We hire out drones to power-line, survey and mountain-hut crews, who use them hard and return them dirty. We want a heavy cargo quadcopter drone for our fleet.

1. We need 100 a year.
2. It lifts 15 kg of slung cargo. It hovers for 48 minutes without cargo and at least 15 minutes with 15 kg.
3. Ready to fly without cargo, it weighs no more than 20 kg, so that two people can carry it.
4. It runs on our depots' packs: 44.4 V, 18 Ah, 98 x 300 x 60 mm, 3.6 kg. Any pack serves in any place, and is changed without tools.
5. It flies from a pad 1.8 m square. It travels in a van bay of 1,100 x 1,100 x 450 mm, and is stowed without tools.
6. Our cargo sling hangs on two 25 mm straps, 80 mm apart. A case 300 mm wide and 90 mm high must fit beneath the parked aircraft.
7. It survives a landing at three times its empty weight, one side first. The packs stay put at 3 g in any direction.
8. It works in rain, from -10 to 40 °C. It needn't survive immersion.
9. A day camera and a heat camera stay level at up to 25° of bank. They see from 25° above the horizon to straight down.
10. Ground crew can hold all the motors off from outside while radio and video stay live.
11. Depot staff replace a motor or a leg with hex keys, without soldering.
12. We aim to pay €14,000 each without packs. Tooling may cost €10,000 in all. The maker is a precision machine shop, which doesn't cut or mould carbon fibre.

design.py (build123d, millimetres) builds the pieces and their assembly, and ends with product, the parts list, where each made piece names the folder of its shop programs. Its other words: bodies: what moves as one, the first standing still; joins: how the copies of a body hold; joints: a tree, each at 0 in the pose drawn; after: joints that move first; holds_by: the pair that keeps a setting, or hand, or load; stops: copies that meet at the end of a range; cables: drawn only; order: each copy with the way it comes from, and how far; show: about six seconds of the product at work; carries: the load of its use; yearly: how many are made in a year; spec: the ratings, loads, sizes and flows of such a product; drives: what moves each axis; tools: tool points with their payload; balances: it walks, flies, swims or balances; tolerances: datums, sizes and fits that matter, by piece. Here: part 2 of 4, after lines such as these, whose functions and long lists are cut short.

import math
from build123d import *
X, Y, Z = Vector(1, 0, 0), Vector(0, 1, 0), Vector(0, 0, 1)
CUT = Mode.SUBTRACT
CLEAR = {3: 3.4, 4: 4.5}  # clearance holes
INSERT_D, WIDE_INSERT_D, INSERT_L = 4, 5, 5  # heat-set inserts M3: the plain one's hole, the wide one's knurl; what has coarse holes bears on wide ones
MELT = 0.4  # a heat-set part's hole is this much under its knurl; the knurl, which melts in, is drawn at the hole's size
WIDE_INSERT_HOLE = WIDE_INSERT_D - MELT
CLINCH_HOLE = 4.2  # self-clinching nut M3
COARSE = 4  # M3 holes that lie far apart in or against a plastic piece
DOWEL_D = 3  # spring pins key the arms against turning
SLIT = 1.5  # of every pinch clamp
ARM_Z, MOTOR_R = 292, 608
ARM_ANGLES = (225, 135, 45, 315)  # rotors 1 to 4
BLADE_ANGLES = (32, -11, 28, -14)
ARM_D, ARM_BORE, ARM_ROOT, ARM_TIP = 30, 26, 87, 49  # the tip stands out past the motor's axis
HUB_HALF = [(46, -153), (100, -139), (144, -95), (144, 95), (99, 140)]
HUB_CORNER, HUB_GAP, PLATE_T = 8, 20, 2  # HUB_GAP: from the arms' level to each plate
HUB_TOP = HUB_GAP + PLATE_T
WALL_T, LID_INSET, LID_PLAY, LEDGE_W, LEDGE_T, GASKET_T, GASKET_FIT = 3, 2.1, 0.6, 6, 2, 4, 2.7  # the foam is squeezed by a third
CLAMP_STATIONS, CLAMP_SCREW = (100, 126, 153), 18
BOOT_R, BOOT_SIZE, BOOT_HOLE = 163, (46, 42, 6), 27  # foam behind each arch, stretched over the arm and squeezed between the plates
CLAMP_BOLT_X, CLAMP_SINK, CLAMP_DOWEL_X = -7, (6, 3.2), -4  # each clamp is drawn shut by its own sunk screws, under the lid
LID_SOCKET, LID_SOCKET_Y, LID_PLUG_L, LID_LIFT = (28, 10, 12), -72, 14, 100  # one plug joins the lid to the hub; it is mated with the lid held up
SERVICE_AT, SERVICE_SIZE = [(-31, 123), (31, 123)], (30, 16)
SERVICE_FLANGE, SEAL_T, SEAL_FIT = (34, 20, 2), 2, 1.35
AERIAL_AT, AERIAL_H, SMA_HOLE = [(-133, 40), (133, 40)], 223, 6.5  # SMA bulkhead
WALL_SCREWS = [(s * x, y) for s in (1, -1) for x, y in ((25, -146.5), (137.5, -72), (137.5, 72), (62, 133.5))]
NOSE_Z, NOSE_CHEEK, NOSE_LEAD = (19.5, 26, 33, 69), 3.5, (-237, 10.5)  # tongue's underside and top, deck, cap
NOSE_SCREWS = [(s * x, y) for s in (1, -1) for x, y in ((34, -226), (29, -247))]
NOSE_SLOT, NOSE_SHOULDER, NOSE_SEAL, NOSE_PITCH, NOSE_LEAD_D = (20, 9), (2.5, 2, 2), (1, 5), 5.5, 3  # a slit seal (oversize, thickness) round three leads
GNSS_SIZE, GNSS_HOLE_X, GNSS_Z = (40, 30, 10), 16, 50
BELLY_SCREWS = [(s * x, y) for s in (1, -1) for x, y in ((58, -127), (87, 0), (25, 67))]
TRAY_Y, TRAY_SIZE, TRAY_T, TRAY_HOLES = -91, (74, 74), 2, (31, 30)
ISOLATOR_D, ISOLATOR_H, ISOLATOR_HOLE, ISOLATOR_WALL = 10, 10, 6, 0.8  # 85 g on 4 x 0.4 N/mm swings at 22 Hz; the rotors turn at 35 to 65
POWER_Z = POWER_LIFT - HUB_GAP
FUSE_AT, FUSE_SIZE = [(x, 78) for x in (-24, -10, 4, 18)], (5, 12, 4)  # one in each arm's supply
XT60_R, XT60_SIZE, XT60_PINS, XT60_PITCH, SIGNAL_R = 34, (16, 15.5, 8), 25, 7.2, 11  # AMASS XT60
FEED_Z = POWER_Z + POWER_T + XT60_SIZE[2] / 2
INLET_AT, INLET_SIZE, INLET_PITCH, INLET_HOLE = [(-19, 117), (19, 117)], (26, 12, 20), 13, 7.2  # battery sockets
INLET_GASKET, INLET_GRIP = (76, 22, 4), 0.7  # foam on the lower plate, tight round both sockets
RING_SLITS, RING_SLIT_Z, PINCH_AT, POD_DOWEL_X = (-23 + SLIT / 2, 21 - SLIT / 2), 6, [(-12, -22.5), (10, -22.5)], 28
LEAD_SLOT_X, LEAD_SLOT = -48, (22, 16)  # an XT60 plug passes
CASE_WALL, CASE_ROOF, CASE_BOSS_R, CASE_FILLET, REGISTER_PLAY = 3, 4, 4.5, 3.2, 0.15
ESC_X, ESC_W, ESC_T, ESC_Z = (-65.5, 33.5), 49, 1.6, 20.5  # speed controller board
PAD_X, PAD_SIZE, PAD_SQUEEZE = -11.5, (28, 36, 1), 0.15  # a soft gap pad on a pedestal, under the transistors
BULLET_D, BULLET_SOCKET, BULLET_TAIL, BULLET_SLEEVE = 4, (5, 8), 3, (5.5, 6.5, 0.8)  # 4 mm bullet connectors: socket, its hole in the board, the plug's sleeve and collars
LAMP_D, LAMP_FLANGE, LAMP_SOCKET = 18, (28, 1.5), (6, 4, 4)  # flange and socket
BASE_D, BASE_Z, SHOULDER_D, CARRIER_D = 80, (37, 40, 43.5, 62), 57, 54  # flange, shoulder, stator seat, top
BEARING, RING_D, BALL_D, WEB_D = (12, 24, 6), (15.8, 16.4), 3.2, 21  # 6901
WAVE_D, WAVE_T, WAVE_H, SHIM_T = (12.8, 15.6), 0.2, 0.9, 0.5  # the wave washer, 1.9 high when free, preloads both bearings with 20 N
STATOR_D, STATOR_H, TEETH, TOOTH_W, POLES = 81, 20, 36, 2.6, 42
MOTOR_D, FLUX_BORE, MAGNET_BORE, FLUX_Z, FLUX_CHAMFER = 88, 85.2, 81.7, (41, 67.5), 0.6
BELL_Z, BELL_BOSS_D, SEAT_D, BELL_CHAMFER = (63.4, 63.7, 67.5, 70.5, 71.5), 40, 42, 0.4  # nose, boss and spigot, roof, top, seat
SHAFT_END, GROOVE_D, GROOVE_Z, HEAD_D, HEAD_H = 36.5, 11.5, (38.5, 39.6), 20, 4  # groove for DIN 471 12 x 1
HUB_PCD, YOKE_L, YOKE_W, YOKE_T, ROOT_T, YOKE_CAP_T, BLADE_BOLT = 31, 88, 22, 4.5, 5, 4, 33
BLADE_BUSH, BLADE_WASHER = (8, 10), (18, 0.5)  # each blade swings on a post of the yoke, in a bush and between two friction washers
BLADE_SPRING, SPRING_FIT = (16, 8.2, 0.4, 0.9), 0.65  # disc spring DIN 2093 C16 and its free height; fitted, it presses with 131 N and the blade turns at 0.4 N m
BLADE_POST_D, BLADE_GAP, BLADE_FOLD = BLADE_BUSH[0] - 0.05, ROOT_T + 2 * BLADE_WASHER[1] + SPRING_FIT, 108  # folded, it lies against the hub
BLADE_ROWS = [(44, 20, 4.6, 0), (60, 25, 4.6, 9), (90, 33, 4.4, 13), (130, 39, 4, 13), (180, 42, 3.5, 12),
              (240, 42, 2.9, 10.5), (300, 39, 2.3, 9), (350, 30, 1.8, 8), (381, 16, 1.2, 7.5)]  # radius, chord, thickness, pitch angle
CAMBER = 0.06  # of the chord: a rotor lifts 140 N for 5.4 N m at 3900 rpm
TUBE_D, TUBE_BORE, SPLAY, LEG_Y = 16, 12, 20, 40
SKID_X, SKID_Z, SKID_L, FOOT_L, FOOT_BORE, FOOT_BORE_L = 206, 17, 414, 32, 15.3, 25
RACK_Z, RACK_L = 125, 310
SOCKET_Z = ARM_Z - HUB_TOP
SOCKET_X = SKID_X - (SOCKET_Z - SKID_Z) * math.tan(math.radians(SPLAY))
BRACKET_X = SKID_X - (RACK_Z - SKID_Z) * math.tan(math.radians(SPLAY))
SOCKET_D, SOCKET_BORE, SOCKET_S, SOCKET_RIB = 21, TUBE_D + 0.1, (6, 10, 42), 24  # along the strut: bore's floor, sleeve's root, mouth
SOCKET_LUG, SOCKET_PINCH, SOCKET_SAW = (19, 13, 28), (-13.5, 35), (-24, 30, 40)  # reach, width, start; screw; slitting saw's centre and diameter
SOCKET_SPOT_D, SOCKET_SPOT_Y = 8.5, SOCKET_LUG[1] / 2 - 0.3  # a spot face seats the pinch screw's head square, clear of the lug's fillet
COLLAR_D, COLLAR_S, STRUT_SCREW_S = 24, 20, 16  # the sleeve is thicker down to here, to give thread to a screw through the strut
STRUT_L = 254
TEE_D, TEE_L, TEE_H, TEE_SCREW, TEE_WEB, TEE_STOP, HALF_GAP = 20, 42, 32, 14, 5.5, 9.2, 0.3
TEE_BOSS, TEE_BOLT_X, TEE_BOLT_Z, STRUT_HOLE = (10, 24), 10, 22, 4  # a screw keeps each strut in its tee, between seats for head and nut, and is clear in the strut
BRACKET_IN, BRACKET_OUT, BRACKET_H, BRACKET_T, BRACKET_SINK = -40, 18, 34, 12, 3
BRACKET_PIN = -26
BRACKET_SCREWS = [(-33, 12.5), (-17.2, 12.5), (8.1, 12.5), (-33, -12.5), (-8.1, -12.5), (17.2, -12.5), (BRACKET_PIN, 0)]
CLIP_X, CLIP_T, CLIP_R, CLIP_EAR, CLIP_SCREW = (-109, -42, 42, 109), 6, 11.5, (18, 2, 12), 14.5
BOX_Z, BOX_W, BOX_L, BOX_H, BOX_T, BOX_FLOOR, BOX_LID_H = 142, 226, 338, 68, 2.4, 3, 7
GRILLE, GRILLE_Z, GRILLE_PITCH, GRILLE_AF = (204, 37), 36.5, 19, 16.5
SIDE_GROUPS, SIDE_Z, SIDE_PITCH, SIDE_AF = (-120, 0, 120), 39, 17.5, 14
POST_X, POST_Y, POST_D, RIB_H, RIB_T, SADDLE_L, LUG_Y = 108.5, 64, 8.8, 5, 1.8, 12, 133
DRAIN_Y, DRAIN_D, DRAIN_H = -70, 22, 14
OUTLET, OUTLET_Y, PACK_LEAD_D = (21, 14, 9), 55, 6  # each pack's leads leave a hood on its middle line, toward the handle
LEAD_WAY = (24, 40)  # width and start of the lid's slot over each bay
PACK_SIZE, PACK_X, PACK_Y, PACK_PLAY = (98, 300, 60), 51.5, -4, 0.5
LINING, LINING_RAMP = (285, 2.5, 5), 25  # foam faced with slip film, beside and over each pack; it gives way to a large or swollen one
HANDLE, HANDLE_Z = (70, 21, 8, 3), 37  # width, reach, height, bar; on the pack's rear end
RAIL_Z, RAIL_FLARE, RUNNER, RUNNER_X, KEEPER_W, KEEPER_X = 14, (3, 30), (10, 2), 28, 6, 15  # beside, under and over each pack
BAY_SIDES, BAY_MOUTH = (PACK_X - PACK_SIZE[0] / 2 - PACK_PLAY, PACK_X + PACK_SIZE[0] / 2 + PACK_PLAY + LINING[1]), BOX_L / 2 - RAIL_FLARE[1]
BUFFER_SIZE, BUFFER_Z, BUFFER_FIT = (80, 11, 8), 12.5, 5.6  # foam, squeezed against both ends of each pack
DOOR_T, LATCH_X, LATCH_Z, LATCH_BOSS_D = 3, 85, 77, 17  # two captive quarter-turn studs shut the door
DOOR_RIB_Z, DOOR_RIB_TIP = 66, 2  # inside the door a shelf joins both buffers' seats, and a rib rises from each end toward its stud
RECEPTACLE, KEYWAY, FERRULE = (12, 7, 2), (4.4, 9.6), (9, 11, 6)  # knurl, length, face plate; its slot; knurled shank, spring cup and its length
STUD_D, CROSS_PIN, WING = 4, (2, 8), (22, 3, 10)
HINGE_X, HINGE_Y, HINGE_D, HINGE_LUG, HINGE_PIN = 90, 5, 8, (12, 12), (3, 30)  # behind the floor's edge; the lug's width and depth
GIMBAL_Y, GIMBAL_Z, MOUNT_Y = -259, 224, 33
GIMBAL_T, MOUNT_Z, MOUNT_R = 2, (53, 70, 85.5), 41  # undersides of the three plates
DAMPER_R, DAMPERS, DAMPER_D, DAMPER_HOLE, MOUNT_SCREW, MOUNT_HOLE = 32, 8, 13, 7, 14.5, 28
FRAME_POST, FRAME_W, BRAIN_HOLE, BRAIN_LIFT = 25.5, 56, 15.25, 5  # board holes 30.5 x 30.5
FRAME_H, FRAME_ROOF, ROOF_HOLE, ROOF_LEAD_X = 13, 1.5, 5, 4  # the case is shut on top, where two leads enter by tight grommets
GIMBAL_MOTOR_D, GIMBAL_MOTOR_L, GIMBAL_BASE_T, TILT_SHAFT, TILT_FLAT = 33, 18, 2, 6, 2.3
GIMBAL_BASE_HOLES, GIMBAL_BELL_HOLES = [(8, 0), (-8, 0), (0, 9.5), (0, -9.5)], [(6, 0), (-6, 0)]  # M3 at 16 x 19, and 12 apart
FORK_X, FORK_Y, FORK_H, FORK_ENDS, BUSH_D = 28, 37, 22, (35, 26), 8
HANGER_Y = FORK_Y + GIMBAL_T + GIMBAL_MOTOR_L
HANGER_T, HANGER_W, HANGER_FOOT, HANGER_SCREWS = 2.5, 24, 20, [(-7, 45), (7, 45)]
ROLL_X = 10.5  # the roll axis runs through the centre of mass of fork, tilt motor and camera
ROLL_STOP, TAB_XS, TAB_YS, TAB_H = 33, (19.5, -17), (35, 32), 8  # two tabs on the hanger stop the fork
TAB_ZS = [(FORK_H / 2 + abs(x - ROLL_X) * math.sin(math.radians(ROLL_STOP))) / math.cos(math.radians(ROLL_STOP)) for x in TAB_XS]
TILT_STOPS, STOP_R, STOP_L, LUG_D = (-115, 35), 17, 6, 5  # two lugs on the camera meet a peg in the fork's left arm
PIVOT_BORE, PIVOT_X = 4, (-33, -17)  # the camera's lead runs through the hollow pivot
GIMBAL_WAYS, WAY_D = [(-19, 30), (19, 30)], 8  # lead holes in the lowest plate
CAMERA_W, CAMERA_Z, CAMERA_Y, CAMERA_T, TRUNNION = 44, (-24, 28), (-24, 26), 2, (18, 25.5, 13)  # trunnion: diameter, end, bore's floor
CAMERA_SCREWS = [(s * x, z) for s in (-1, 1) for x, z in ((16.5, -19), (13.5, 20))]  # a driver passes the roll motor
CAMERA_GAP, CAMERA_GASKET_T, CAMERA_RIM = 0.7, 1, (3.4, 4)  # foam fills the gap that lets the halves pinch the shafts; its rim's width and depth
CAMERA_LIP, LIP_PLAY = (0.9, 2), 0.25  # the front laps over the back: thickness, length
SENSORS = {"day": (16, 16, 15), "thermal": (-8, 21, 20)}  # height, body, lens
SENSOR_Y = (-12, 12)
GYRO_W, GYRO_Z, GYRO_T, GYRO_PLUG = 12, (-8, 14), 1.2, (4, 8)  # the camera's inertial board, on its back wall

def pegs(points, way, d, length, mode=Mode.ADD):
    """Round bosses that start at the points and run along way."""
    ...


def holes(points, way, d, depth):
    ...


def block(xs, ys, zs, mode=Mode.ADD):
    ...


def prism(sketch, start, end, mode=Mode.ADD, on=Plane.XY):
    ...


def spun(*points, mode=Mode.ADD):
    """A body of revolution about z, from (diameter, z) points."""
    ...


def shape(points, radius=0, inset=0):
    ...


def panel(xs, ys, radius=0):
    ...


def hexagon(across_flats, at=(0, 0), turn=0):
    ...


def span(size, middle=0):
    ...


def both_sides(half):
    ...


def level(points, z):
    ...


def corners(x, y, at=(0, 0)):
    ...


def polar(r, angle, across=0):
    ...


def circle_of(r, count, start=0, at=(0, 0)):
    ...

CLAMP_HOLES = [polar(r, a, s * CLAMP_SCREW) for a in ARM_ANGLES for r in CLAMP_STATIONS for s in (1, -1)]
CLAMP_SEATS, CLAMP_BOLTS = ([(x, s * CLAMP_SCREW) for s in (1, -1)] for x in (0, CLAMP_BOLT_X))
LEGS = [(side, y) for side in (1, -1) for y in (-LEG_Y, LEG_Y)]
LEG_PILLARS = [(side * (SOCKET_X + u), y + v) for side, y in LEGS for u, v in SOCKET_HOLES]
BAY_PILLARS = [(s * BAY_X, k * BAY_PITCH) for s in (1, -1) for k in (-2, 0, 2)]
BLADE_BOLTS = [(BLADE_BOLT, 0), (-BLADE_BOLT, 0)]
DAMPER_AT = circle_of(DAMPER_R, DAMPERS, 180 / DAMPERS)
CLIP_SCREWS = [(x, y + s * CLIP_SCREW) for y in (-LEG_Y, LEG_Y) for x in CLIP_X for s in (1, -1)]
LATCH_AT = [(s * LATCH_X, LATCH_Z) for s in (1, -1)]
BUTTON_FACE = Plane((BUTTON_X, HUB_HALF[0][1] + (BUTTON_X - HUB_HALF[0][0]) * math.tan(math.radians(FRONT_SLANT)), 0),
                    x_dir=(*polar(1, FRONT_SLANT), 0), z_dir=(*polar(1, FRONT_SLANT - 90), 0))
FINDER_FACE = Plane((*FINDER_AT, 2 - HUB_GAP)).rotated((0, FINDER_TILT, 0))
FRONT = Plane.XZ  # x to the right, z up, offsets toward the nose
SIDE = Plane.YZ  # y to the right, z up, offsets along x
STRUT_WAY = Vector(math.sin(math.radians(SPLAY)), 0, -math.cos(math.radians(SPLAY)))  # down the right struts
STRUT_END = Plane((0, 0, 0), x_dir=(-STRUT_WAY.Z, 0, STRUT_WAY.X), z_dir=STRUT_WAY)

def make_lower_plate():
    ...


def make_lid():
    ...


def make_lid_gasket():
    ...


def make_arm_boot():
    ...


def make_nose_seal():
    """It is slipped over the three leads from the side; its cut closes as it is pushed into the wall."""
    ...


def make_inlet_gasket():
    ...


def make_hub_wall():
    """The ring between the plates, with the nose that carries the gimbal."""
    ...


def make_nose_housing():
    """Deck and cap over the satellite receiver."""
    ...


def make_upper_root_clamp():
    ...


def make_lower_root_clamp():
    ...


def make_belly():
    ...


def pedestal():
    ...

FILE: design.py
def make_skid_tee():
    """The skid runs along y and the strut along z; one slit opens both sleeves."""
    screws = [(-TEE_WEB, s * TEE_SCREW, TEE_SCREW) for s in (1, -1)]
    with BuildPart() as tee:
        pegs([(0, -TEE_L / 2, 0)], Y, TEE_D, TEE_L)
        pegs([(0, 0, 2)], Z, TEE_D - 0.4, TEE_H - 2)
        prism(shape(both_sides([(TEE_L / 2 - 1, 0), (TEE_L / 2 - 1, TEE_SCREW + 2), (TEE_D / 2 - 1, TEE_H - 2)])), -TEE_WEB, TEE_WEB, on=SIDE)
        pegs([(-TEE_BOSS[1] / 2, 0, TEE_BOLT_Z)], X, *TEE_BOSS)
        holes([(-TEE_BOSS[1] / 2, 0, TEE_BOLT_Z)], X, CLEAR[3], TEE_BOSS[1])
        holes([(TEE_BOLT_X, 0, TEE_BOLT_Z)], X, 6, TEE_D)
        prism(hexagon(5.8, (0, TEE_BOLT_Z)), -TEE_D, -TEE_BOLT_X, CUT, SIDE)
        block(span(SLIT), span(TEE_L), (0, TEE_H), CUT)
        holes([(0, -TEE_L / 2, 0)], Y, TUBE_D, TEE_L)
        holes([(0, 0, TEE_STOP)], Z, TUBE_D, TEE_H)
        holes(screws, X, CLEAR[3], 2 * TEE_WEB)
        holes([(TEE_WEB - 2, y, z) for _, y, z in screws], X, 6, TEE_D)
        for _, y, z in screws:
            prism(hexagon(5.8, (y, z), 15 * y / TEE_SCREW), -TEE_D, 2 - TEE_WEB, CUT, SIDE)  # keeps the nut from turning
    return tee.part


def make_skid_foot():
    d = 2 * SKID_Z
    with BuildPart() as foot:
        spun((0, 0), (d - 2, 0), (d - 2, 15), (d - 4, 16), (d - 4, 17), (d, 18), (d, FOOT_L), (FOOT_BORE, FOOT_L), (FOOT_BORE, FOOT_L - FOOT_BORE_L), (0, FOOT_L - FOOT_BORE_L))
        rims = foot.edges().filter_by(GeomType.CIRCLE).filter_by(lambda e: e.radius > TUBE_D / 2).group_by(Axis.Z)
        fillet(rims[0] + rims[-1], 6)
    return foot.part


def bracket_outline():
    lean, top = math.tan(math.radians(SPLAY)) * BRACKET_H / 2, BRACKET_H / 2
    return shape([(BRACKET_IN, -top), (BRACKET_OUT + lean, -top), (BRACKET_OUT - lean, top), (BRACKET_IN, top)], 5)


def bracket_half(side):
    """Origin where strut and cross tube meet; it lies on that side of them along y."""
    with BuildPart() as half:
        prism(bracket_outline(), *sorted((-side * HALF_GAP, -side * BRACKET_T)), on=FRONT)
        holes([STRUT_WAY * -BRACKET_H], STRUT_WAY, TUBE_D, 2 * BRACKET_H)
        holes([(BRACKET_IN, 0, 0)], X, TUBE_D, -BRACKET_IN)
    return half.part


def make_tapped_leg_bracket():
    with BuildPart() as half:
        add(bracket_half(-1))
        holes([(x, 0, z) for x, z in BRACKET_SCREWS], -Y, 3, BRACKET_T)
    return half.part


def make_plain_leg_bracket():
    with BuildPart() as half:
        add(bracket_half(1))
        screws = [(x, BRACKET_T, z) for x, z in BRACKET_SCREWS]
        holes(screws, -Y, CLEAR[3], BRACKET_T)
        holes(screws, -Y, 6, BRACKET_SINK)
    return half.part


def clip_outline():
    reach, seat, top = CLIP_EAR
    with BuildSketch() as flat:
        Circle(CLIP_R)
        add(panel(span(2 * CLIP_R), (0, top)))
        add(panel(span(2 * reach), (seat, top)))
        Circle(TUBE_D / 2, mode=CUT)
        add(panel(span(TUBE_D), (0, 2 * top)), mode=CUT)
    return flat.sketch


def make_rack_clip():
    with BuildPart() as clip:
        prism(clip_outline(), *span(CLIP_T), on=SIDE)
        holes([(0, s * CLIP_SCREW, CLIP_EAR[1]) for s in (1, -1)], Z, CLEAR[3], CLIP_EAR[2])
    return clip.part


# Battery box

def honeycomb(columns, rows, pitch, across_flats, at):
    """Columns of hexagons; every second column has one fewer."""
    step = pitch * math.sqrt(3) / 2
    with BuildSketch() as cells:
        for k in range(columns):
            with Locations((at[0] + (k - (columns - 1) / 2) * step, at[1])):
                with GridLocations(0, pitch, 1, rows - k % 2):
                    RegularPolygon(across_flats / 2, 6, major_radius=False)
    return cells.sketch


def grille():
    with BuildSketch() as cells:
        add(honeycomb(14, 3, GRILLE_PITCH, GRILLE_AF, (0, GRILLE_Z)))
        add(panel(span(GRILLE[0]), span(GRILLE[1], GRILLE_Z)), mode=Mode.INTERSECT)
    return cells.sketch


def buffer_seats(end, root):
    """Pads for the foam, one in each bay, from the foam's back at y = end to the wall at y = root."""
    for s in (1, -1):
        block(span(BUFFER_SIZE[0] + 2, s * PACK_X), (end, root), span(BUFFER_SIZE[1] + 2, BUFFER_Z))


def make_battery_box():
    """Open at the back, where the packs slide in between rails that flare at the mouth."""
    x, y = BOX_W / 2, BOX_L / 2
    rack, posts, bracket = RACK_Z - BOX_Z, corners(POST_X, POST_Y), BRACKET_X + BRACKET_IN - 0.4
    inner, outer = BAY_SIDES
    flare, mouth, runner = RAIL_FLARE[0], BAY_MOUTH, BOX_FLOOR + RUNNER[1]
    axis, stop = y + HINGE_Y, y + 2 * HINGE_Y - DOOR_T
    with BuildPart() as box:
        block(span(BOX_W), span(BOX_L), (0, BOX_H))
        fillet(box.edges().filter_by(Axis.Z).group_by(Axis.Y)[0], 3)
        chamfer(box.edges().group_by(Axis.Z)[0].filter_by(lambda e: e.center().Y < y - 1), 1.5)
        block(span(BOX_W - 2 * BOX_T), (BOX_T - y, y), (BOX_FLOOR, BOX_H), CUT)
        pegs(level(posts, BOX_FLOOR), Z, POST_D, BOX_H - BOX_FLOOR)
        prism(shape(both_sides([(inner, 1 - y), (inner, mouth), (0.5, y)])), BOX_FLOOR, RAIL_Z)
        buffer_seats(PACK_Y - PACK_SIZE[1] / 2 - BUFFER_FIT, 1 - y)
        for s in (1, -1):
            prism(shape([(s * outer, 1 - y), (s * outer, mouth), (s * (outer + flare), y), (s * (x - 2), y), (s * (x - 2), 1 - y)]), BOX_FLOOR, RAIL_Z)
            for u in span(2 * RUNNER_X, s * PACK_X):
                prism(shape([(1 - y, BOX_FLOOR), (y, BOX_FLOOR), (y - 8, runner), (1 - y, runner)]), *span(RUNNER[0], u), on=SIDE)
            loft([Plane.XY.offset(z) * shape([(s * (x - 2), 4 - y), (s * (x + w), 40 - y), (s * (x + w), y - 40), (s * (x - 2), y - 4)])
                  for z, w in ((0, 10), (BOX_FLOOR, 10), (11, 0.2))], ruled=True)  # sill
            loft([Plane.XY.offset(z) * shape([(s * (x + u), -v), (s * (x + w), 42 - y), (s * (x + w), y - 42), (s * (x + u), v)])
                  for z, u, v, w in ((0, 0.4, y - 20, 7.6), (1.5, 0.5, y - 21, 7.4), (6.5, 0.6, y - 40, 1.8))], ruled=True, mode=CUT)
            prism(shape([(y - 16, 0), (y, BOX_FLOOR), (axis, BOX_FLOOR), (stop, 0), (stop, -HINGE_LUG[1]), (y + 2, -HINGE_LUG[1])]),
                  *span(HINGE_LUG[0], s * HINGE_X), on=SIDE)  # the open door lies against this lug
            pegs([(s * HINGE_X - HINGE_LUG[0] / 2, axis, 0)], X, HINGE_D, HINGE_LUG[0])
        holes([(-x, axis, 0)], X, HINGE_PIN[0], BOX_W)
        for v in (-LEG_Y, LEG_Y):
            for rib in span(2 * CLIP_SCREW, v):
                block(span(2 * CLIP_X[-1]), span(RIB_T, rib), (1 - RIB_H, 0))
            for clip in CLIP_X:
                block(span(SADDLE_L, clip), span(TUBE_D - 1, v), (rack + 5, 0))
            for s in (1, -1):  # these gussets end at the leg brackets, so the box can't slide along its tubes
                prism(shape([(s * (x - 1), rack + 5), (s * bracket, rack + 5), (s * bracket, BOX_FLOOR), (s * x, RAIL_Z - 1), (s * (x - 1), RAIL_Z - 1)]),
                      *span(TUBE_D - 1, -v), on=FRONT)
            holes([(-BOX_W, v, rack)], X, TUBE_D, 2 * BOX_W)
        pegs(level(CLIP_SCREWS, 0), -Z, POST_D, RIB_H)  # the clips' ears are screwed hard against these
        pegs([(0, DRAIN_Y, 0)], -Z, DRAIN_D, DRAIN_H)
        holes([(0, DRAIN_Y, 0)], -Z, DRAIN_D - 2 * BOX_T, DRAIN_H)
        holes([(0, DRAIN_Y, 0)], Z, 12, runner)
        prism(grille(), y - BOX_T, y, CUT, FRONT)
        for group in SIDE_GROUPS:
            for s in (1, -1):
                prism(honeycomb(6, 3, SIDE_PITCH, SIDE_AF, (group, SIDE_Z)), *sorted((s * x, s * (x - BOX_T))), CUT, SIDE)
        holes(level(CLIP_SCREWS, -RIB_H), Z, WIDE_INSERT_HOLE, INSERT_L + 2)
        holes(level(posts, BOX_H), -Z, WIDE_INSERT_HOLE, INSERT_L + 2)
    return box.part


def make_battery_box_lid():
    x, y = BOX_W / 2, BOX_L / 2
    screws, under, bosses = corners(POST_X, POST_Y), BOX_LID_H - 2, [(u, y, z - BOX_H) for u, z in LATCH_AT]
    with BuildPart() as lid:
        prism(panel(span(BOX_W), span(BOX_L), 3), 0, BOX_LID_H)
        chamfer(lid.edges().group_by(Axis.Z)[0], 0.8)
        fillet(lid.edges().group_by(Axis.Z)[-1], 1)
        block(span(BOX_W - 2 * BOX_T), span(BOX_L - 2 * BOX_T), (0, under), CUT)
        for s in (1, -1):
            for u in span(2 * KEEPER_X, s * PACK_X):
                block(span(KEEPER_W, u), span(BOX_L - 2 * BOX_T), (0, under))
        for u, v in corners(x - 2, LUG_Y):
            prism(panel(span(38, v), (under - 3, BOX_LID_H + 10), 3), *span(4, u), on=SIDE)  # strap lug
            block(span(4, u), span(26, v), (BOX_LID_H + 2, BOX_LID_H + 6), CUT)
        pegs(bosses, -Y, LATCH_BOSS_D, RECEPTACLE[1] + 3)
        holes(bosses, -Y, RECEPTACLE[0] - MELT, RECEPTACLE[1] + 1)
        pegs(level(screws, 0), Z, POST_D, under)
        holes(level(screws, 0), Z, COARSE, BOX_LID_H)
        holes(level(screws, BOX_LID_H), -Z, 6.5, 4)
        for s in (1, -1):
            prism(panel(span(LEAD_WAY[0], s * PACK_X), (LEAD_WAY[1], y + 10), 3), 0, BOX_LID_H, CUT)  # a pack's hood and leads slide in here
    return lid.part


def make_battery_door():
    """Origin at the rear edge of the box's floor; it swings down and hangs on its two pins."""
    reach, gap = PACK_Y + (PACK_SIZE[1] - BOX_L) / 2 + BUFFER_FIT, HINGE_LUG[0] + 1
    studs = [(x, 0, z) for x, z in LATCH_AT]
    shelf_x, shelf_z = PACK_X + BUFFER_SIZE[0] / 2 + 1, BUFFER_Z + BUFFER_SIZE[1] / 2 + 1
    rib = shape([(0, shelf_z), (reach, shelf_z), (-DOOR_RIB_TIP, DOOR_RIB_Z), (0, DOOR_RIB_Z)])
    with BuildPart() as door:
        block(span(BOX_W), (0, DOOR_T), (0, BOX_H + BOX_LID_H))
        pegs(studs, Y, LATCH_BOSS_D, DOOR_T)
        prism(grille(), -DOOR_T, 0, CUT, FRONT)
        buffer_seats(reach, 0)
        for s in (1, -1):
            with Locations((s * PACK_X, (reach + BOX_T) / 2, BUFFER_Z)):
                with GridLocations(20, 0, 4, 1):
                    Box(17.5, -reach - BOX_T, BUFFER_SIZE[1] + 2, mode=CUT)
            pegs([(s * HINGE_X - HINGE_PIN[1] / 2, HINGE_Y, 0)], X, HINGE_D, HINGE_PIN[1])
            prism(shape([(DOOR_T, 0), (HINGE_Y + 2.5, HINGE_D / 2 - 1), (DOOR_T, HINGE_D + 2)]), *span(HINGE_PIN[1], s * HINGE_X), on=SIDE)
            block(span(gap, s * HINGE_X), (DOOR_T, 2 * HINGE_D), (0, 2 * HINGE_D), CUT)
            block(span(gap, s * HINGE_X), (0, 2 * HINGE_D), span(HINGE_D + 1), CUT)
            prism(rib, *sorted((s * shelf_x, s * (shelf_x - DOOR_T))), on=SIDE)  # beside the pack's handle
        block(span(2 * shelf_x), (reach, 0), (shelf_z - DOOR_T, shelf_z))  # over the middle rail
        holes([(-BOX_W / 2, HINGE_Y, 0)], X, HINGE_PIN[0] + 0.3, BOX_W)
        holes(studs, Y, FERRULE[0] - MELT, DOOR_T)
    return door.part


def make_bay_lining():
    """It is stuck on by its face y = 0, with its ramp toward the door."""
    length, high, wide = LINING
    with BuildPart() as lining:
        prism(shape([(0, 0), (length, 0), (length, high), (LINING_RAMP, high), (0, 0.5)]), *span(wide))
    return lining.part


def make_pack_buffer():
    with BuildPart() as buffer:
        prism(panel(*map(span, BUFFER_SIZE[:2]), 2), 0, BUFFER_SIZE[2])
    return buffer.part


# Gimbal

def damper_plate():
    with BuildPart() as plate:
        pegs([(0, 0, 0)], Z, 2 * MOUNT_R, GIMBAL_T)
        holes(level(circle_of(MOUNT_R + 1, 4), 0), Z, 9, GIMBAL_T)
        holes(level(DAMPER_AT, 0), Z, DAMPER_HOLE, GIMBAL_T)
        holes([(0, 0, 0)], Z, MOUNT_HOLE, GIMBAL_T)
    return plate.part


def make_upper_damper_plate():
    with BuildPart() as plate:
        add(damper_plate())
        holes(level(corners(MOUNT_SCREW, MOUNT_SCREW), 0), Z, CLINCH_HOLE, GIMBAL_T)
    return plate.part


def make_lower_damper_plate():
    with BuildPart() as plate:
        add(damper_plate())
        holes(level(corners(FRAME_POST, FRAME_POST), 0), Z, CLEAR[3], GIMBAL_T)
    return plate.part


def make_gimbal_plate():
    reach = FRAME_POST + 6
    with BuildPart() as plate:
        prism(panel(span(2 * reach), span(2 * reach), 5), 0, GIMBAL_T)
        holes(level(circle_of(reach + 67, 4), 0), Z, 140, GIMBAL_T)  # waisted sides
        holes(level(corners(FRAME_POST, FRAME_POST) + corners(BRAIN_HOLE, BRAIN_HOLE), 0), Z, CLEAR[3], GIMBAL_T)
        holes([(x, y - MOUNT_Y, 0) for x, y in HANGER_SCREWS], Z, CLINCH_HOLE, GIMBAL_T)
        holes([(x, y - MOUNT_Y, 0) for x, y in GIMBAL_WAYS], Z, WAY_D, GIMBAL_T)
    return plate.part


def make_gimbal_case():
    high = MOUNT_Z[1] - MOUNT_Z[0] - GIMBAL_T
    posts = level(corners(FRAME_POST, FRAME_POST), 0)
    with BuildPart() as case:
        block(span(FRAME_W), span(FRAME_W), (0, FRAME_H))
        block(span(FRAME_W - 4), span(FRAME_W - 4), (0, FRAME_H - FRAME_ROOF), CUT)
        holes([(s * ROOF_LEAD_X, 0, 0) for s in (1, -1)], Z, ROOF_HOLE, FRAME_H)
        pegs(posts, Z, 8, high)
        holes(posts, Z, INSERT_D, high)
    return case.part


def bent(points, t):
    """The edge of a sheet t thick, bent at a radius of t, from its inner and outer corner points."""
    with BuildSketch() as edge:
        add(shape([p[:2] for p in points]))
        for x, y, r in (p for p in points if len(p) == 3):
            fillet(edge.vertices().sort_by_distance((x, y, 0))[0], r * t)
    return edge.sketch


def make_gimbal_hanger():
    t, top, y = HANGER_T, MOUNT_Z[0], HANGER_Y
    with BuildPart() as hanger:
        prism(bent([(y, 0), (y + t, 0), (y + t, top, 2), (y + t - HANGER_FOOT, top), (y + t - HANGER_FOOT, top - t), (y, top - t, 1)], t), *span(HANGER_W), on=SIDE)
        for x, tip, z in zip(TAB_XS, TAB_YS, TAB_ZS):
            inner = x - math.copysign(t, x)
            prism(bent([(x, tip), (x, y + t, 2), (0, y + t), (0, y), (inner, y, 1), (inner, tip)], t), z, z + TAB_H)
        pegs([(ROLL_X, y, 0)], Y, GIMBAL_MOTOR_D, t)
        holes([(ROLL_X + u, y, v) for u, v in GIMBAL_BASE_HOLES], Y, CLEAR[3], t)
        holes(level(HANGER_SCREWS, top), -Z, CLEAR[3], t)
    return hanger.part


def make_gimbal_fork():
    t, x, y = GIMBAL_T, FORK_X, FORK_Y
    with BuildPart() as fork:
        prism(bent([(x, 0), (x + t, 0), (x + t, y + t, 2), (-x - t, y + t, 2), (-x - t, 0), (-x, 0), (-x, y, 1), (x, y, 1)], t), *span(FORK_H))
        for s, end in zip((1, -1), FORK_ENDS):
            pegs([(s * x, 0, 0)], s * X, end, t)
        holes([(-x - t, 0, 0)], X, BUSH_D, 2 * (x + t))
        holes([(-x - t, u, v) for u, v in GIMBAL_BASE_HOLES], X, CLEAR[3], 2 * (x + t))  # the left four let the driver through
        holes([(ROLL_X + u, y, v) for u, v in GIMBAL_BELL_HOLES], Y, CLEAR[3], t)
        holes([(-x - t, STOP_R, 0)], X, CLINCH_HOLE, t)
    return fork.part


def camera_outline(inset=0):
    with BuildSketch() as flat:
        add(panel(span(CAMERA_W - 2 * inset), (CAMERA_Z[0] + inset, CAMERA_Z[1] - inset)))
        fillet(flat.vertices().group_by(Axis.Y)[-1], 14 - inset)
        fillet(flat.vertices().group_by(Axis.Y)[0], 5 - inset)
    return flat.sketch


def camera_joint():
    """The face by which the halves meet: the outline inside the lip, and both trunnions."""
    boss, tip, _ = TRUNNION
    with BuildSketch() as flat:
        add(camera_outline(CAMERA_LIP[0] + LIP_PLAY))
        Rectangle(2 * tip, boss)
    return flat.sketch


def camera_shell(end):
    """Half the camera's body, from the tilt axis to y = end."""
    way, (boss, tip, floor) = Y * math.copysign(1, end), TRUNNION
    depth, stop, lag = abs(end), TILT_STOPS[end > 0], 2 * math.degrees(math.asin((LUG_D + CLINCH_HOLE) / 4 / STOP_R))
    with BuildPart() as shell:
        prism(camera_outline(), *sorted((0, -end)), on=FRONT)
        fillet(shell.edges().group_by(Axis.Y)[0 if end < 0 else -1], 2.5)
        prism(camera_outline(CAMERA_T), *sorted((-way.Y * CAMERA_RIM[1], -way.Y * (depth - CAMERA_T))), CUT, FRONT)
        prism(camera_outline(CAMERA_RIM[0]), *sorted((0, -way.Y * CAMERA_RIM[1])), CUT, FRONT)
        pegs([(-tip, 0, 0)], X, boss, 2 * tip)
        pegs([(x, 0, z) for x, z in CAMERA_SCREWS], way, 9, depth - CAMERA_T)
        for z, size, _ in SENSORS.values():
            block(span(size + 3.6), (0, end - way.Y), span(size + 3.6, z))
        for z, size, _ in SENSORS.values():
            block(span(size + 0.6), (SENSOR_Y[0], SENSOR_Y[1] + 0.6), span(size + 0.6, z), CUT)
        block(span(4 * tip), (way.Y * CAMERA_GAP / 2, -end), span(4 * tip), CUT)
        pegs([(1 - CAMERA_W / 2, *polar(STOP_R, stop + way.Y * lag))], -X, LUG_D, FORK_X - CAMERA_W / 2 - 0.5)
        holes([(PIVOT_X[1], 0, 0)], -X, TILT_SHAFT, tip)
        holes([(PIVOT_X[1], 0, 0)], X, PIVOT_BORE, PIVOT_BORE + 0.5)
        holes([(floor, 0, 0)], X, TILT_SHAFT, tip)
    return shell.part


def make_camera_front():
    with BuildPart() as front:
        add(camera_shell(CAMERA_Y[0]))
        with BuildSketch(FRONT.offset(CAMERA_GAP / 2)):
            add(camera_outline())
            add(camera_outline(CAMERA_LIP[0]), mode=CUT)
            Rectangle(2 * CAMERA_W, TRUNNION[0] + 2 * LIP_PLAY, mode=CUT)
        extrude(amount=-CAMERA_LIP[1])
        for z, _, lens in SENSORS.values():
            holes([(0, 0, z)], -Y, lens + 0.6, -CAMERA_Y[0])  # the glue that holds each camera fills the gap round its lens
        holes([(x, 0, z) for x, z in CAMERA_SCREWS], -Y, 2.3, 9)  # the screws form their own thread
    return front.part


def make_camera_back():
    with BuildPart() as back:
        add(camera_shell(CAMERA_Y[1]))
        prism(camera_outline() - camera_joint(), -CAMERA_LIP[1], 0, CUT, FRONT)  # rebate for the lip
        block((TRUNNION[2], TRUNNION[1]), (TILT_FLAT, TILT_SHAFT), span(TILT_SHAFT))  # bears on the shaft's flat
        screws = [(x, CAMERA_Y[1], z) for x, z in CAMERA_SCREWS]
        holes(screws, -Y, CLEAR[3], CAMERA_Y[1])
        holes(screws, -Y, 6.2, CAMERA_Y[1] - 3)
        inside = CAMERA_Y[1] - CAMERA_T
        block(span(GYRO_W + 1), (0, inside), (GYRO_Z[0] - 0.5, GYRO_Z[1] + 0.5), CUT)
        block((PIVOT_X[1], PIVOT_X[1] + PIVOT_BORE + 0.5), (0, inside), span(PIVOT_BORE), CUT)  # the lead's way from the pivot
        block((PIVOT_X[1], 0), (SENSOR_Y[1], inside), span(PIVOT_BORE), CUT)
    return back.part


def make_camera_gasket():
    """It is stuck on the back half, and closes on both shafts."""
    _, tip, floor = TRUNNION
    with BuildPart() as gasket:
        prism(camera_joint(), 0, CAMERA_GASKET_T)
        for z, size, _ in SENSORS.values():
            prism(panel(span(size + 0.6), span(size + 0.6, z), 0.5), 0, CAMERA_GASKET_T, CUT)
        holes(level(CAMERA_SCREWS, 0), Z, CLEAR[3], CAMERA_GASKET_T)
        for ends in ((-tip, PIVOT_X[1] + PIVOT_BORE + 0.5), (floor, tip)):
            block(ends, span(TILT_SHAFT - 0.4), (0, CAMERA_GASKET_T), CUT)
    return gasket.part


# Bought parts

def screw(m, length, head):
    """Socket screws: button (ISO 7380), cap (ISO 4762), sunk (ISO 10642), or pan for plastics."""
    top, rim, key = {"button": (0.55 * m, [(m, 0), (1.9 * m, 0), (1.9 * m, 0.1 * m), (1.5 * m, 0.38 * m), (0.9 * m, 0.55 * m)], m / 2 + 0.5),
                     "cap": (m, [(m, 0), (1.5 * m + 1, 0), (1.5 * m + 1, m - 0.3), (1.5 * m + 0.4, m)], m / 2 + 1),
                     "pan": (2.4, [(m, 0), (5.5, 0), (5.5, 1.4), (3.6, 2.4)], 2),
                     "sunk": (0, [(m, -0.62 * m), (2.24 * m, 0)], m / 2 + 0.5)}[head]
    with BuildPart() as part:
        spun((0, -length), (m - 0.7, -length), (m, 0.35 - length), *rim, (0, top))
        prism(hexagon(key), top - 0.35 * m, top, CUT)
    return part.part


def sleeve(outside, bore, start, end):
    with BuildPart() as part:
        spun((bore, start), (outside, start), (outside, end), (bore, end))
    return part.part


def spring_pin(d, length):
    """ISO 8752, as it sits in its hole."""
    with BuildPart() as pin:
        spun((0.6 * d, 0), (d - 0.6, 0), (d, 0.3), (d, length - 0.3), (d - 0.6, length), (0.6 * d, length))
        block((0, d), span(0.2), (0, length), CUT)
    return pin.part


def bearing_ring(outer):
    bore, outside, width = BEARING
    with BuildPart() as ring:
        add(sleeve(outside, RING_D[1], 0, width) if outer else sleeve(RING_D[0], bore, 0, width))
        with Locations((0, 0, width / 2)):
            Torus((bore + outside) / 4, BALL_D / 2 + 0.02 * (not outer), mode=Mode.ADD if outer else CUT)
    return ring.part


def make_wave_washer():
    """Three waves, at their working height."""
    rise = (WAVE_H - WAVE_T) / 2
    rims = [Edge.make_spline([(*polar(d / 2, a), rise + rise * math.cos(math.radians(3 * a))) for a in range(0, 360, 10)], periodic=True) for d in WAVE_D]
    with BuildPart() as washer:
        extrude(Face.make_surface_from_curves(*rims), amount=WAVE_T, dir=Z)
    return washer.part


def standoff(length):
    with BuildPart() as part:
        prism(hexagon(5.5, turn=30), 0, length)
        holes([(0, 0, 0)], Z, 3, min(8, length))
        holes([(0, 0, length)], -Z, 3, min(8, length))
    return part.part


def make_lock_nut():
    with BuildPart() as nut:
        prism(hexagon(5.5), 0, 2.4)
        pegs([(0, 0, 2.4)], Z, 5.2, 1.6)
        holes([(0, 0, 0)], Z, 3, 4)
    return nut.part

def make_clinch_nut():
    with BuildPart() as nut:
        spun((3, -0.9), (CLINCH_HOLE, -0.9), (CLINCH_HOLE, 0), (6.3, 0), (6.3, 1.5), (3, 1.5))
    return nut.part


def make_arm_tube():
    """In the pod's frame; the tube maker cuts the slot and the two dowel holes."""
    with BuildPart() as tube:
        pegs([(ARM_TIP, 0, 0)], -X, ARM_D, MOTOR_R + ARM_TIP - ARM_ROOT)
        holes([(ARM_TIP, 0, 0)], -X, ARM_BORE, MOTOR_R + ARM_TIP)
        holes([(POD_DOWEL_X, 0, 0), (CLAMP_STATIONS[1] + CLAMP_DOWEL_X - MOTOR_R, 0, 0)], Z, DOWEL_D + 0.2, ARM_D)
        prism(panel(span(LEAD_SLOT[0], LEAD_SLOT_X), span(LEAD_SLOT[1]), 5), 0, ARM_D, CUT)
    return tube.part


def make_strut():
    with BuildPart() as tube:
        add(sleeve(TUBE_D, TUBE_BORE, 0, STRUT_L))
        holes([(-TUBE_D, 0, STRUT_L + TEE_STOP - TEE_BOLT_Z)], X, STRUT_HOLE, 2 * TUBE_D)
        holes([(0, -TUBE_D, STRUT_SCREW_S - SOCKET_S[0])], Y, STRUT_HOLE, 2 * TUBE_D)
    return tube.part


def make_cross_tube():
    with BuildPart() as tube:
        pegs([(-RACK_L / 2, 0, 0)], X, TUBE_D, RACK_L)
        holes([(-RACK_L / 2, 0, 0)], X, TUBE_BORE, RACK_L)
        holes([(s * (BRACKET_X + BRACKET_PIN), -TUBE_D, 0) for s in (1, -1)], Y, CLEAR[3], 2 * TUBE_D)
    return tube.part


def make_stator_core():
    r = STATOR_D / 2
    with BuildPart() as core:
        with BuildSketch(Plane.XY.offset(BASE_Z[2])):
            Circle(CARRIER_D / 2 + 2.5)
            with PolarLocations(r - 7, TEETH):
                Rectangle(13, TOOTH_W)
            with PolarLocations(r - 0.3, TEETH):
                Rectangle(2, 5.4)
            Circle(r, mode=Mode.INTERSECT)
            Circle(CARRIER_D / 2 + 0.02, mode=CUT)
        extrude(amount=STATOR_H)
    return core.part


def make_stator_winding():
    with BuildPart() as winding:
        with BuildSketch(SIDE.offset(30)):
            with Locations((0, BASE_Z[2] + STATOR_H / 2)):
                RectangleRounded(5.8, STATOR_H + 5, 2)
                Rectangle(TOOTH_W, STATOR_H, mode=CUT)
        one = extrude(amount=8.5, mode=Mode.PRIVATE)
        with PolarLocations(0, TEETH):
            add(one)
    return winding.part


def make_magnet_ring():
    with BuildPart() as ring:
        with BuildSketch(Plane.XY.offset(BASE_Z[2])):
            Circle(FLUX_BORE / 2 - 0.02)
            Circle(MAGNET_BORE / 2, mode=CUT)
            with PolarLocations(MAGNET_BORE / 2, POLES):
                Rectangle(2.4, 0.8, mode=CUT)
        extrude(amount=STATOR_H)
    return ring.part


def make_circlip():
    with BuildPart() as ring:
        with BuildSketch():
            with Locations((0, 0.36)):
                Circle(GROOVE_D / 2 + 1.44)
            with Locations((0, -6)):
                Rectangle(10, 6)
            Circle(9, mode=Mode.INTERSECT)
            Circle(GROOVE_D / 2, mode=CUT)
            Rectangle(3.3, 12, align=(Align.CENTER, Align.MAX), mode=CUT)
            with Locations((3.35, -6.5), (-3.35, -6.5)):
                Circle(0.85, mode=CUT)
        extrude(amount=1)
    return ring.part


def aerofoil(radius, chord, thick, pitch, spin):
    """One section of a blade that points along x; the leading edge is toward y * spin."""
    camber = CAMBER * chord * (pitch > 0)
    stations = (0.9, 0.7, 0.5, 0.3, 0.15, 0.05)
    half = lambda u: thick * (1.3 * math.sqrt(u) * (1 - u)) + 0.15 * u
    rise = lambda u: 4 * camber * u * (1 - u) - camber / 2
    points = [(u, rise(u) + half(u)) for u in (1, *stations)] + [(0, rise(0))] + [(u, rise(u) - half(u)) for u in (*stations[::-1], 1)]
    turned = [polar(chord * (0.5 - u), pitch, v) for u, v in points]
    spots = [Vector(radius, spin * y, z) for y, z in turned]
    return Face(Wire([Edge.make_spline(spots, parameters=list(range(len(spots)))), Edge.make_line(spots[-1], spots[0])]))


def make_blade(spin):
    with BuildPart() as blade:
        with BuildSketch():
            with Locations((BLADE_BOLT + 3, 0)):
                SlotCenterToCenter(6, YOKE_W - 1)
        extrude(amount=ROOT_T / 2, both=True)
        loft([aerofoil(*row, spin) for row in BLADE_ROWS])
        holes([(BLADE_BOLT, 0, -ROOT_T)], Z, BLADE_BUSH[1], 2 * ROOT_T)
    return blade.part


def make_blade_spring():
    """At its free height, on its outer edge."""
    outside, bore, thick, high = BLADE_SPRING
    with BuildPart() as spring:
        spun((outside, 0), (outside, thick), (bore, high), (bore, high - thick))
    return spring.part


def make_thermal_pad():
    with BuildPart() as pad:
        prism(pedestal(), 0, PAD_SIZE[2])
    return pad.part


def make_phase_socket():
    """It stands on the board, z = 0, with its tail soldered through."""
    d, high = BULLET_SOCKET
    tail, end = BULLET_TAIL - 0.1, -ESC_T - 1
    with BuildPart() as socket:
        spun((0, end), (tail, end), (tail, 0), (d - 1.2, 0), (d - 1.2, 0.6), (d, 1.2), (d, high), (d - 0.2, high), (BULLET_D, high - 0.5), (BULLET_D, 1.5), (0, 1.5))
    return socket.part


def make_phase_plug():
    """Its insulating sleeve lies in the grommet, from z = 0 up, between two collars; the pin points down."""
    d, collar, flange = BULLET_SLEEVE
    pin, top, tip = BULLET_D + 0.04, CASE_ROOF + 2, -BULLET_SOCKET[1]
    with BuildPart() as plug:
        spun((0, tip), (pin - 2, tip), (pin, tip + 1.2), (pin, -1.4), (d - 0.5, -1.4), (collar, -0.4), (collar, 0), (d, 0), (d, top),
             (collar, top), (collar, top + flange), (0, top + flange))
    return plug.part


def make_position_light():
    with BuildPart() as lamp:
        spun((0, 0.5), (LAMP_FLANGE[0], 0.5), (LAMP_FLANGE[0], LAMP_FLANGE[1]), (LAMP_D, LAMP_FLANGE[1]), (LAMP_D, 4), (LAMP_D - 6, 5), (0, 5))
        block(span(LAMP_SOCKET[0]), span(LAMP_SOCKET[1]), (-LAMP_SOCKET[2], 0.5))
    return lamp.part


def module(size, screws, ears=0):
    """A cased unit that hangs by its top face, z = 0, on M3 threads."""
    with BuildPart() as case:
        prism(panel(span(size[0]), span(size[1]), 3), -size[2], 0)
        if ears:
            for x, y in screws:
                prism(panel(span(16, x - math.copysign(4, x)), span(8, y), 2), -ears, 0)
        holes(level(screws, 0), -Z, 3, 8)
    return case.part


def make_arm_fuse():
    with BuildPart() as fuse:
        block(*map(span, FUSE_SIZE[:2]), (0, FUSE_SIZE[2]))
    return fuse.part


def make_satellite_receiver():
    with BuildPart() as unit:
        prism(panel(span(GNSS_SIZE[0]), span(GNSS_SIZE[1]), 3), 7, GNSS_SIZE[2])
        block(span(20), span(GNSS_SIZE[1] - 2), (0, 7))
        block(span(18), span(18), (GNSS_SIZE[2], GNSS_SIZE[2] + 4))  # patch aerial
        holes([(s * GNSS_HOLE_X, 0, 0) for s in (1, -1)], Z, 3.2, GNSS_SIZE[2])
    return unit.part


def keyed(width, thick, inset=0):
    """The section of a power connector: two corners are cut off, so that it mates one way only."""
    w, t = width / 2 - inset, thick / 2 - inset
    return shape([(-w, -t), (w - t / 2, -t), (w, -t / 2), (w, t / 2), (w - t / 2, t), (-w, t)])


def power_socket(width, thick, length):
    """Its mouth is at z = 0 and it runs down."""
    with BuildPart() as socket:
        prism(keyed(width, thick), -length, 0)
        prism(keyed(width, thick, 1), -8, 0, CUT)
    return socket.part


def power_plug(width, thick, length):
    with BuildPart() as plug:
        prism(keyed(width, thick), 0, length)
        prism(keyed(width, thick, 0.98), -7.5, 0)  # a push fit in the socket
    return plug.part


def make_service_socket():
    with BuildPart() as socket:
        prism(panel(*map(span, SERVICE_SIZE), 3), 0, SEAL_FIT + PLATE_T + 3)
        fillet(socket.edges().group_by(Axis.Z)[-1], 1)
        block(*map(span, SERVICE_FLANGE[:2]), (-SERVICE_FLANGE[2], 0))
        block(span(SERVICE_SIZE[0] - 6), span(SERVICE_SIZE[1] - 4), (-14, 0))
    return socket.part


def make_aerial_bulkhead():
    with BuildPart() as bulkhead:
        prism(hexagon(8, turn=30), -2.5, 0)
        pegs([(0, 0, -9)], Z, 4, 9)
        pegs([(0, 0, 0)], Z, 6.35, 10)
    return bulkhead.part


def make_aerial_nut():
    with BuildPart() as nut:
        prism(hexagon(8, turn=30), 0, 2)
        holes([(0, 0, 0)], Z, 6.35, 2)
    return nut.part


def make_whip_aerial():
    top = AERIAL_H - 2
    with BuildPart() as whip:
        spun((6.35, 0), (8, 0), (8, 10), (6.5, 22), (3.6, 42), (2.6, 44), (2.6, top - 12), (5, top - 11), (5, top - 1), (3.5, top), (0, top), (0, 6.5), (6.35, 6.5))
    return whip.part


def make_safety_switch():
    with BuildPart() as body:
        spun((0, -18), (10, -18), (10, -12), (12, -12), (12, 0), (14, 0), (14, 0.7), (12.4, 1.5), (9.2, 1.5), (9.2, -2.6), (0, -2.6))
        for x in (-2.5, 2.5):
            block(span(0.5, x), span(2.2), (-23, -18))
    return body.part


def make_safety_switch_nut():
    with BuildPart() as nut:
        prism(hexagon(14), -3, 0)
        holes([(0, 0, 0)], -Z, 12, 3)
    return nut.part


def make_rocker_switch():
    with BuildPart() as switch:
        block(span(21), span(15), (0, 2))
        block(span(19), span(12.7), (-11, 0))
        block(span(7.8), span(4.8), (-17, -11))
        prism(shape([(-8.3, 2), (8.3, 2), (8.3, 5), (0, 3), (-8.3, 3)]), *span(10), on=FRONT)
        for s in (1, -1):
            prism(shape([(s * 9.5, -WALL_T), (s * 10.1, -WALL_T), (s * 9.5, -WALL_T - 4)]), *span(6), on=FRONT)  # catches
    return switch.part


def make_battery_pack():
    width, reach, high, bar = HANDLE
    end = PACK_SIZE[1] / 2
    with BuildPart() as pack:
        block(span(PACK_SIZE[0]), span(PACK_SIZE[1]), (0, PACK_SIZE[2]))
        fillet(pack.edges(), 3)
        prism(panel(span(OUTLET[0]), span(OUTLET[1], OUTLET_Y), 2), PACK_SIZE[2], PACK_SIZE[2] + OUTLET[2])
        with BuildSketch(Plane.XY.offset(HANDLE_Z)):
            add(panel(span(width), (end - 10, end + reach), 6))
            add(panel(span(width - 2 * bar), (end - 10, end + reach - bar), 6 - bar), mode=CUT)
        extrude(amount=high / 2, both=True)
    return pack.part


def make_door_receptacle():
    """Melted into the lid; z points out through the door."""
    d, length, plate = RECEPTACLE
    with BuildPart() as receptacle:
        pegs([(0, 0, 0)], -Z, d - MELT, length)
        holes([(0, 0, -plate)], -Z, KEYWAY[1], length)
        with BuildSketch():
            SlotOverall(*KEYWAY[::-1], rotation=90)
        extrude(amount=-plate, mode=CUT)
    return receptacle.part


def make_door_ferrule():
    """The stud's spring cup; its knurled shank is melted into the door."""
    shank, cup, length = FERRULE
    with BuildPart() as ferrule:
        spun((STUD_D + 0.2, 0), (shank - MELT, 0), (shank - MELT, DOOR_T), (cup, DOOR_T), (cup, DOOR_T + length), (STUD_D + 0.2, DOOR_T + length))
    return ferrule.part


def make_door_stud():
    """Its cross pin passes the receptacle's slot, and a quarter turn locks it behind the face plate."""
    seat, pin_z = DOOR_T + FERRULE[2], -RECEPTACLE[2] - CROSS_PIN[0] / 2
    with BuildPart() as stud:
        spun((0, pin_z - 2), (STUD_D - 2, pin_z - 2), (STUD_D, pin_z - 1), (STUD_D, seat), (FERRULE[1], seat), (FERRULE[1], seat + 2), (0, seat + 2))
        pegs([(-CROSS_PIN[1] / 2, 0, pin_z)], X, *CROSS_PIN)
        prism(panel(span(WING[0]), (seat + 1, seat + WING[2]), 3), *span(WING[1]), on=FRONT)
    return stud.part


def damping_ball(d, high, hole, sheet):
    """It snaps into two sheets, the lower of which has its top at z = 0."""
    half = [(d, 0.35 * high), (hole + 2, 1), (hole + 2, 0), (hole, 0), (hole, -sheet), (hole + 2, -sheet), (hole + 0.5, -sheet - 1.5), (4, -sheet - 1.5)]
    with BuildPart() as ball:
        spun(*half, *[(u, high - z) for u, z in reversed(half)])
        fillet(ball.edges().filter_by(GeomType.CIRCLE).filter_by(lambda e: e.radius > d / 2 - 0.1), 4)
    return ball.part


def make_damper():
    return damping_ball(DAMPER_D, MOUNT_Z[2] - MOUNT_Z[1] - GIMBAL_T, DAMPER_HOLE, GIMBAL_T)


def make_isolator():
    with BuildPart() as ball:
        add(damping_ball(ISOLATOR_D, ISOLATOR_H, ISOLATOR_HOLE, TRAY_T))
        with Locations((0, 0, ISOLATOR_H / 2)):
            Sphere(ISOLATOR_D / 2 - ISOLATOR_WALL, mode=CUT)
    return ball.part


def grommet(hole, bore, wall, lip):
    """It sits in a wall from z = 0 up."""
    rim = [(hole, 0), (hole + 2 * lip, 0), (hole + lip, -1), (bore, -1)]
    with BuildPart() as ring:
        spun(*rim, *[(d, wall - z) for d, z in reversed(rim)])
    return ring.part


def make_gimbal_board():
    posts = level(corners(BRAIN_HOLE, BRAIN_HOLE), 0)
    with BuildPart() as board:
        prism(panel(span(37), span(37), 3), BRAIN_LIFT, BRAIN_LIFT + 1.6)
        block(span(20), span(22), (BRAIN_LIFT + 1.6, BRAIN_LIFT + 4))
        pegs(posts, Z, 5.5, BRAIN_LIFT)
        holes(posts, Z, 3, BRAIN_LIFT)
    return board.part


def gimbal_stator(plug=False):
    """It seats on z = 0; the bell is above."""
    with BuildPart() as stator:
        spun((TILT_SHAFT + 0.1, 0), (GIMBAL_MOTOR_D, 0), (GIMBAL_MOTOR_D, GIMBAL_BASE_T), (26, GIMBAL_BASE_T), (26, GIMBAL_MOTOR_L - 6), (TILT_SHAFT + 0.1, GIMBAL_MOTOR_L - 6))
        if plug:
            block((0, 32), span(20), (0, GIMBAL_BASE_T))
            prism(panel((19, 34), span(24), 3), 0, 12)  # encoder and its plug
            holes([(0, 0, 0)], Z, TILT_SHAFT + 0.1, GIMBAL_BASE_T)
        holes(level(GIMBAL_BASE_HOLES, 0), Z, 3, 5)
    return stator.part


def gimbal_rotor(shaft=0):
    top, low = GIMBAL_MOTOR_L, GIMBAL_BASE_T + 0.4
    with BuildPart() as rotor:
        spun((0, -shaft), (TILT_SHAFT, -shaft), (TILT_SHAFT, top - 5.8), (26.6, top - 5.8), (26.6, low), (GIMBAL_MOTOR_D, low),
             (GIMBAL_MOTOR_D, top - 1.5), (GIMBAL_MOTOR_D - 3, top), (0, top))
        if shaft:
            block((TILT_FLAT, TILT_SHAFT), span(TILT_SHAFT), (-shaft, -3), CUT)
        else:
            holes(level(GIMBAL_BELL_HOLES, top), -Z, 3, 4.5)
    return rotor.part


def make_pivot_bush():
    with BuildPart() as bush:
        spun((6.05, -3), (BUSH_D - 0.6, -3), (BUSH_D, -2.5), (BUSH_D, 0), (12, 0), (12, 1), (6.05, 1))
    return bush.part


def make_camera_gyro():
    wall = CAMERA_Y[1] - CAMERA_T
    with BuildPart() as board:
        block(span(GYRO_W), (wall - GYRO_T, wall), GYRO_Z)
        block(span(GYRO_W - 2), (wall - GYRO_PLUG[1], wall), span(GYRO_PLUG[0] - 0.4))
    return board.part


def sensor(kind):
    z, size, lens = SENSORS[kind]
    with BuildPart() as unit:
        block(span(size), SENSOR_Y, span(size, z))
        pegs([(0, SENSOR_Y[0], z)], -Y, lens, SENSOR_Y[0] - CAMERA_Y[0] - 0.5)
    return unit.part


# Places

def facing(at, way, x=None):
    """A part's z points along way."""
    return Plane(Vector(at), x_dir=x, z_dir=way).location


def each(frames, points, way=Z):
    return [frame * facing(p, way) for frame in frames for p in points]


HUB = Pos(0, 0, ARM_Z)
BOX = Pos(0, 0, BOX_Z)
GIMBAL = Pos(0, GIMBAL_Y, GIMBAL_Z)
MOUNT = GIMBAL * Pos(0, MOUNT_Y, 0)
ARMS = [HUB * Rot(0, 0, angle) for angle in ARM_ANGLES]
PODS = [arm * Pos(MOTOR_R, 0, 0) for arm in ARMS]
ROTORS = [pod * Rot(0, 0, blade - arm) for pod, blade, arm in zip(PODS, BLADE_ANGLES, ARM_ANGLES)]
CAPS = [pod * SIDE.location for pod in PODS]
CLAMPS = [arm * Pos(r, 0, 0) for arm in ARMS for r in CLAMP_STATIONS]
SIDES = [Pos(0, y, 0) * Rot(0, 0, 90 - 90 * side) for side, y in LEGS]
SOCKETS = [side * Pos(SOCKET_X, 0, SOCKET_Z) for side in SIDES]
BRACKETS = [side * Pos(BRACKET_X, 0, RACK_Z) for side in SIDES]
TEES = [side * Pos(SKID_X, 0, SKID_Z) * Rot(0, -SPLAY, 0) for side in SIDES]
XT60S = [arm * facing((XT60_R + XT60_SIZE[0] / 2, 0, FEED_Z), X, Y) for arm in ARMS]
INLETS = [HUB * facing((x, y, POWER_Z - INLET_SIZE[2]), -Z, X) for x, y in INLET_AT]
BUTTON = HUB * BUTTON_FACE.location
LID_PLUG = HUB * facing((0, LID_SOCKET_Y, HUB_GAP - LID_SOCKET[1] / 2), -Y, X)
ROLL_MOTOR = GIMBAL * facing((ROLL_X, HANGER_Y, 0), -Y, X)
TILT_MOTOR = GIMBAL * facing((FORK_X + GIMBAL_T, 0, 0), X, Y)
SEAT_Z = BELL_Z[-1]
BLADE_Z, PROP_TOP = SEAT_Z + YOKE_T + BLADE_WASHER[1] + ROOT_T / 2, SEAT_Z + YOKE_T + BLADE_GAP + YOKE_CAP_T
PIVOTS = [rotor * Pos(x, y, BLADE_Z) for rotor in ROTORS for x, y in BLADE_BOLTS]
BEARING_ZS = (BASE_Z[1], BASE_Z[3] - BEARING[2])
TRAY_Z = ISOLATOR_H - HUB_GAP
PACK_Z = BOX_FLOOR + RUNNER[1]
FINDER = HUB * FINDER_FACE.location
DOOR = BOX * Pos(0, BOX_L / 2, 0)
LATCHES = [DOOR * facing((x, 0, z), Y, X) for x, z in LATCH_AT]
PINCH_POINT = STRUT_END.x_dir * SOCKET_PINCH[0] + STRUT_WAY * SOCKET_PINCH[1] + Y * SOCKET_SPOT_Y
FRAME_POSTS = corners(FRAME_POST, FRAME_POST)

if __name__ == "__main__":
    m3x5, m3x6, m3x8, m3x12 = (screw(3, length, "button") for length in (5, 6, 8, 12))
    cap12, cap16, cap20, cap25 = (screw(3, length, "cap") for length in (12, 16, 20, 25))
    m4x12, sunk3, sunk4 = screw(4, 12, "button"), screw(3, 20, "sunk"), screw(4, 14, "sunk")
    insert, wide_insert, clinch_nut = sleeve(INSERT_D, 3, -INSERT_L, 0), sleeve(WIDE_INSERT_HOLE, 3, -INSERT_L, 0), make_clinch_nut()

    def copies(piece, places):
        return [place * piece for place in places]

    assembly = Compound(children=[
        HUB * Pos(0, 0, -HUB_TOP) * make_lower_plate(),  # Lower plate-1
        HUB * Pos(0, 0, HUB_GAP) * make_lid(),  # Lid-1
        HUB * Pos(0, 0, HUB_GAP - GASKET_FIT) * make_lid_gasket(),  # Lid gasket-1
        HUB * make_hub_wall(),  # Hub wall-1
        *copies(make_arm_boot(), [arm * SIDE.offset(BOOT_R - BOOT_SIZE[2]).location for arm in ARMS]),  # Arm boot
        HUB * facing((0, HUB_HALF[0][1] + NOSE_SHOULDER[2], NOSE_LEAD[1]), Y, X) * make_nose_seal(),  # Nose seal-1
        HUB * facing((0, INLET_AT[0][1], INLET_GASKET[2] - HUB_GAP), -Z, X) * make_inlet_gasket(),  # Inlet gasket-1
        HUB * make_nose_housing(),  # Nose housing-1
        HUB * Pos(0, 0, -HUB_TOP) * make_belly(),  # Belly-1
        *copies(make_lower_root_clamp(), [c * Rot(180, 0, 0) for c in CLAMPS]),  # Lower root clamp
        *copies(make_upper_root_clamp(), CLAMPS),  # Upper root clamp
        *copies(spring_pin(DOWEL_D, 8), each(CLAMPS[1::3], [(CLAMP_DOWEL_X, 0, HUB_GAP - 8)])),  # Root dowel
        *copies(standoff(2 * HUB_GAP), each([HUB], level(LEG_PILLARS + BAY_PILLARS, -HUB_GAP))),  # Pillar
        *copies(clinch_nut, each([HUB], level(BELLY_SCREWS, -HUB_GAP)) + each([MOUNT], level(corners(MOUNT_SCREW, MOUNT_SCREW), MOUNT_Z[2]), -Z)
                + each([GIMBAL], level(HANGER_SCREWS, MOUNT_Z[0] + GIMBAL_T))),  # Clinch nut
        *copies(wide_insert, each([HUB], level(WALL_SCREWS, -HUB_GAP), -Z) + each([HUB], level(NOSE_SCREWS, NOSE_Z[1]))),  # Wall insert
        *copies(m3x8, each([HUB], level(CLAMP_HOLES + BAY_PILLARS + WALL_SCREWS, -HUB_TOP), -Z)),  # Plate screw, thread lock
        *copies(cap25, each(CLAMPS, level(CLAMP_BOLTS, HUB_GAP - CLAMP_SINK[1]))),  # Clamp screw
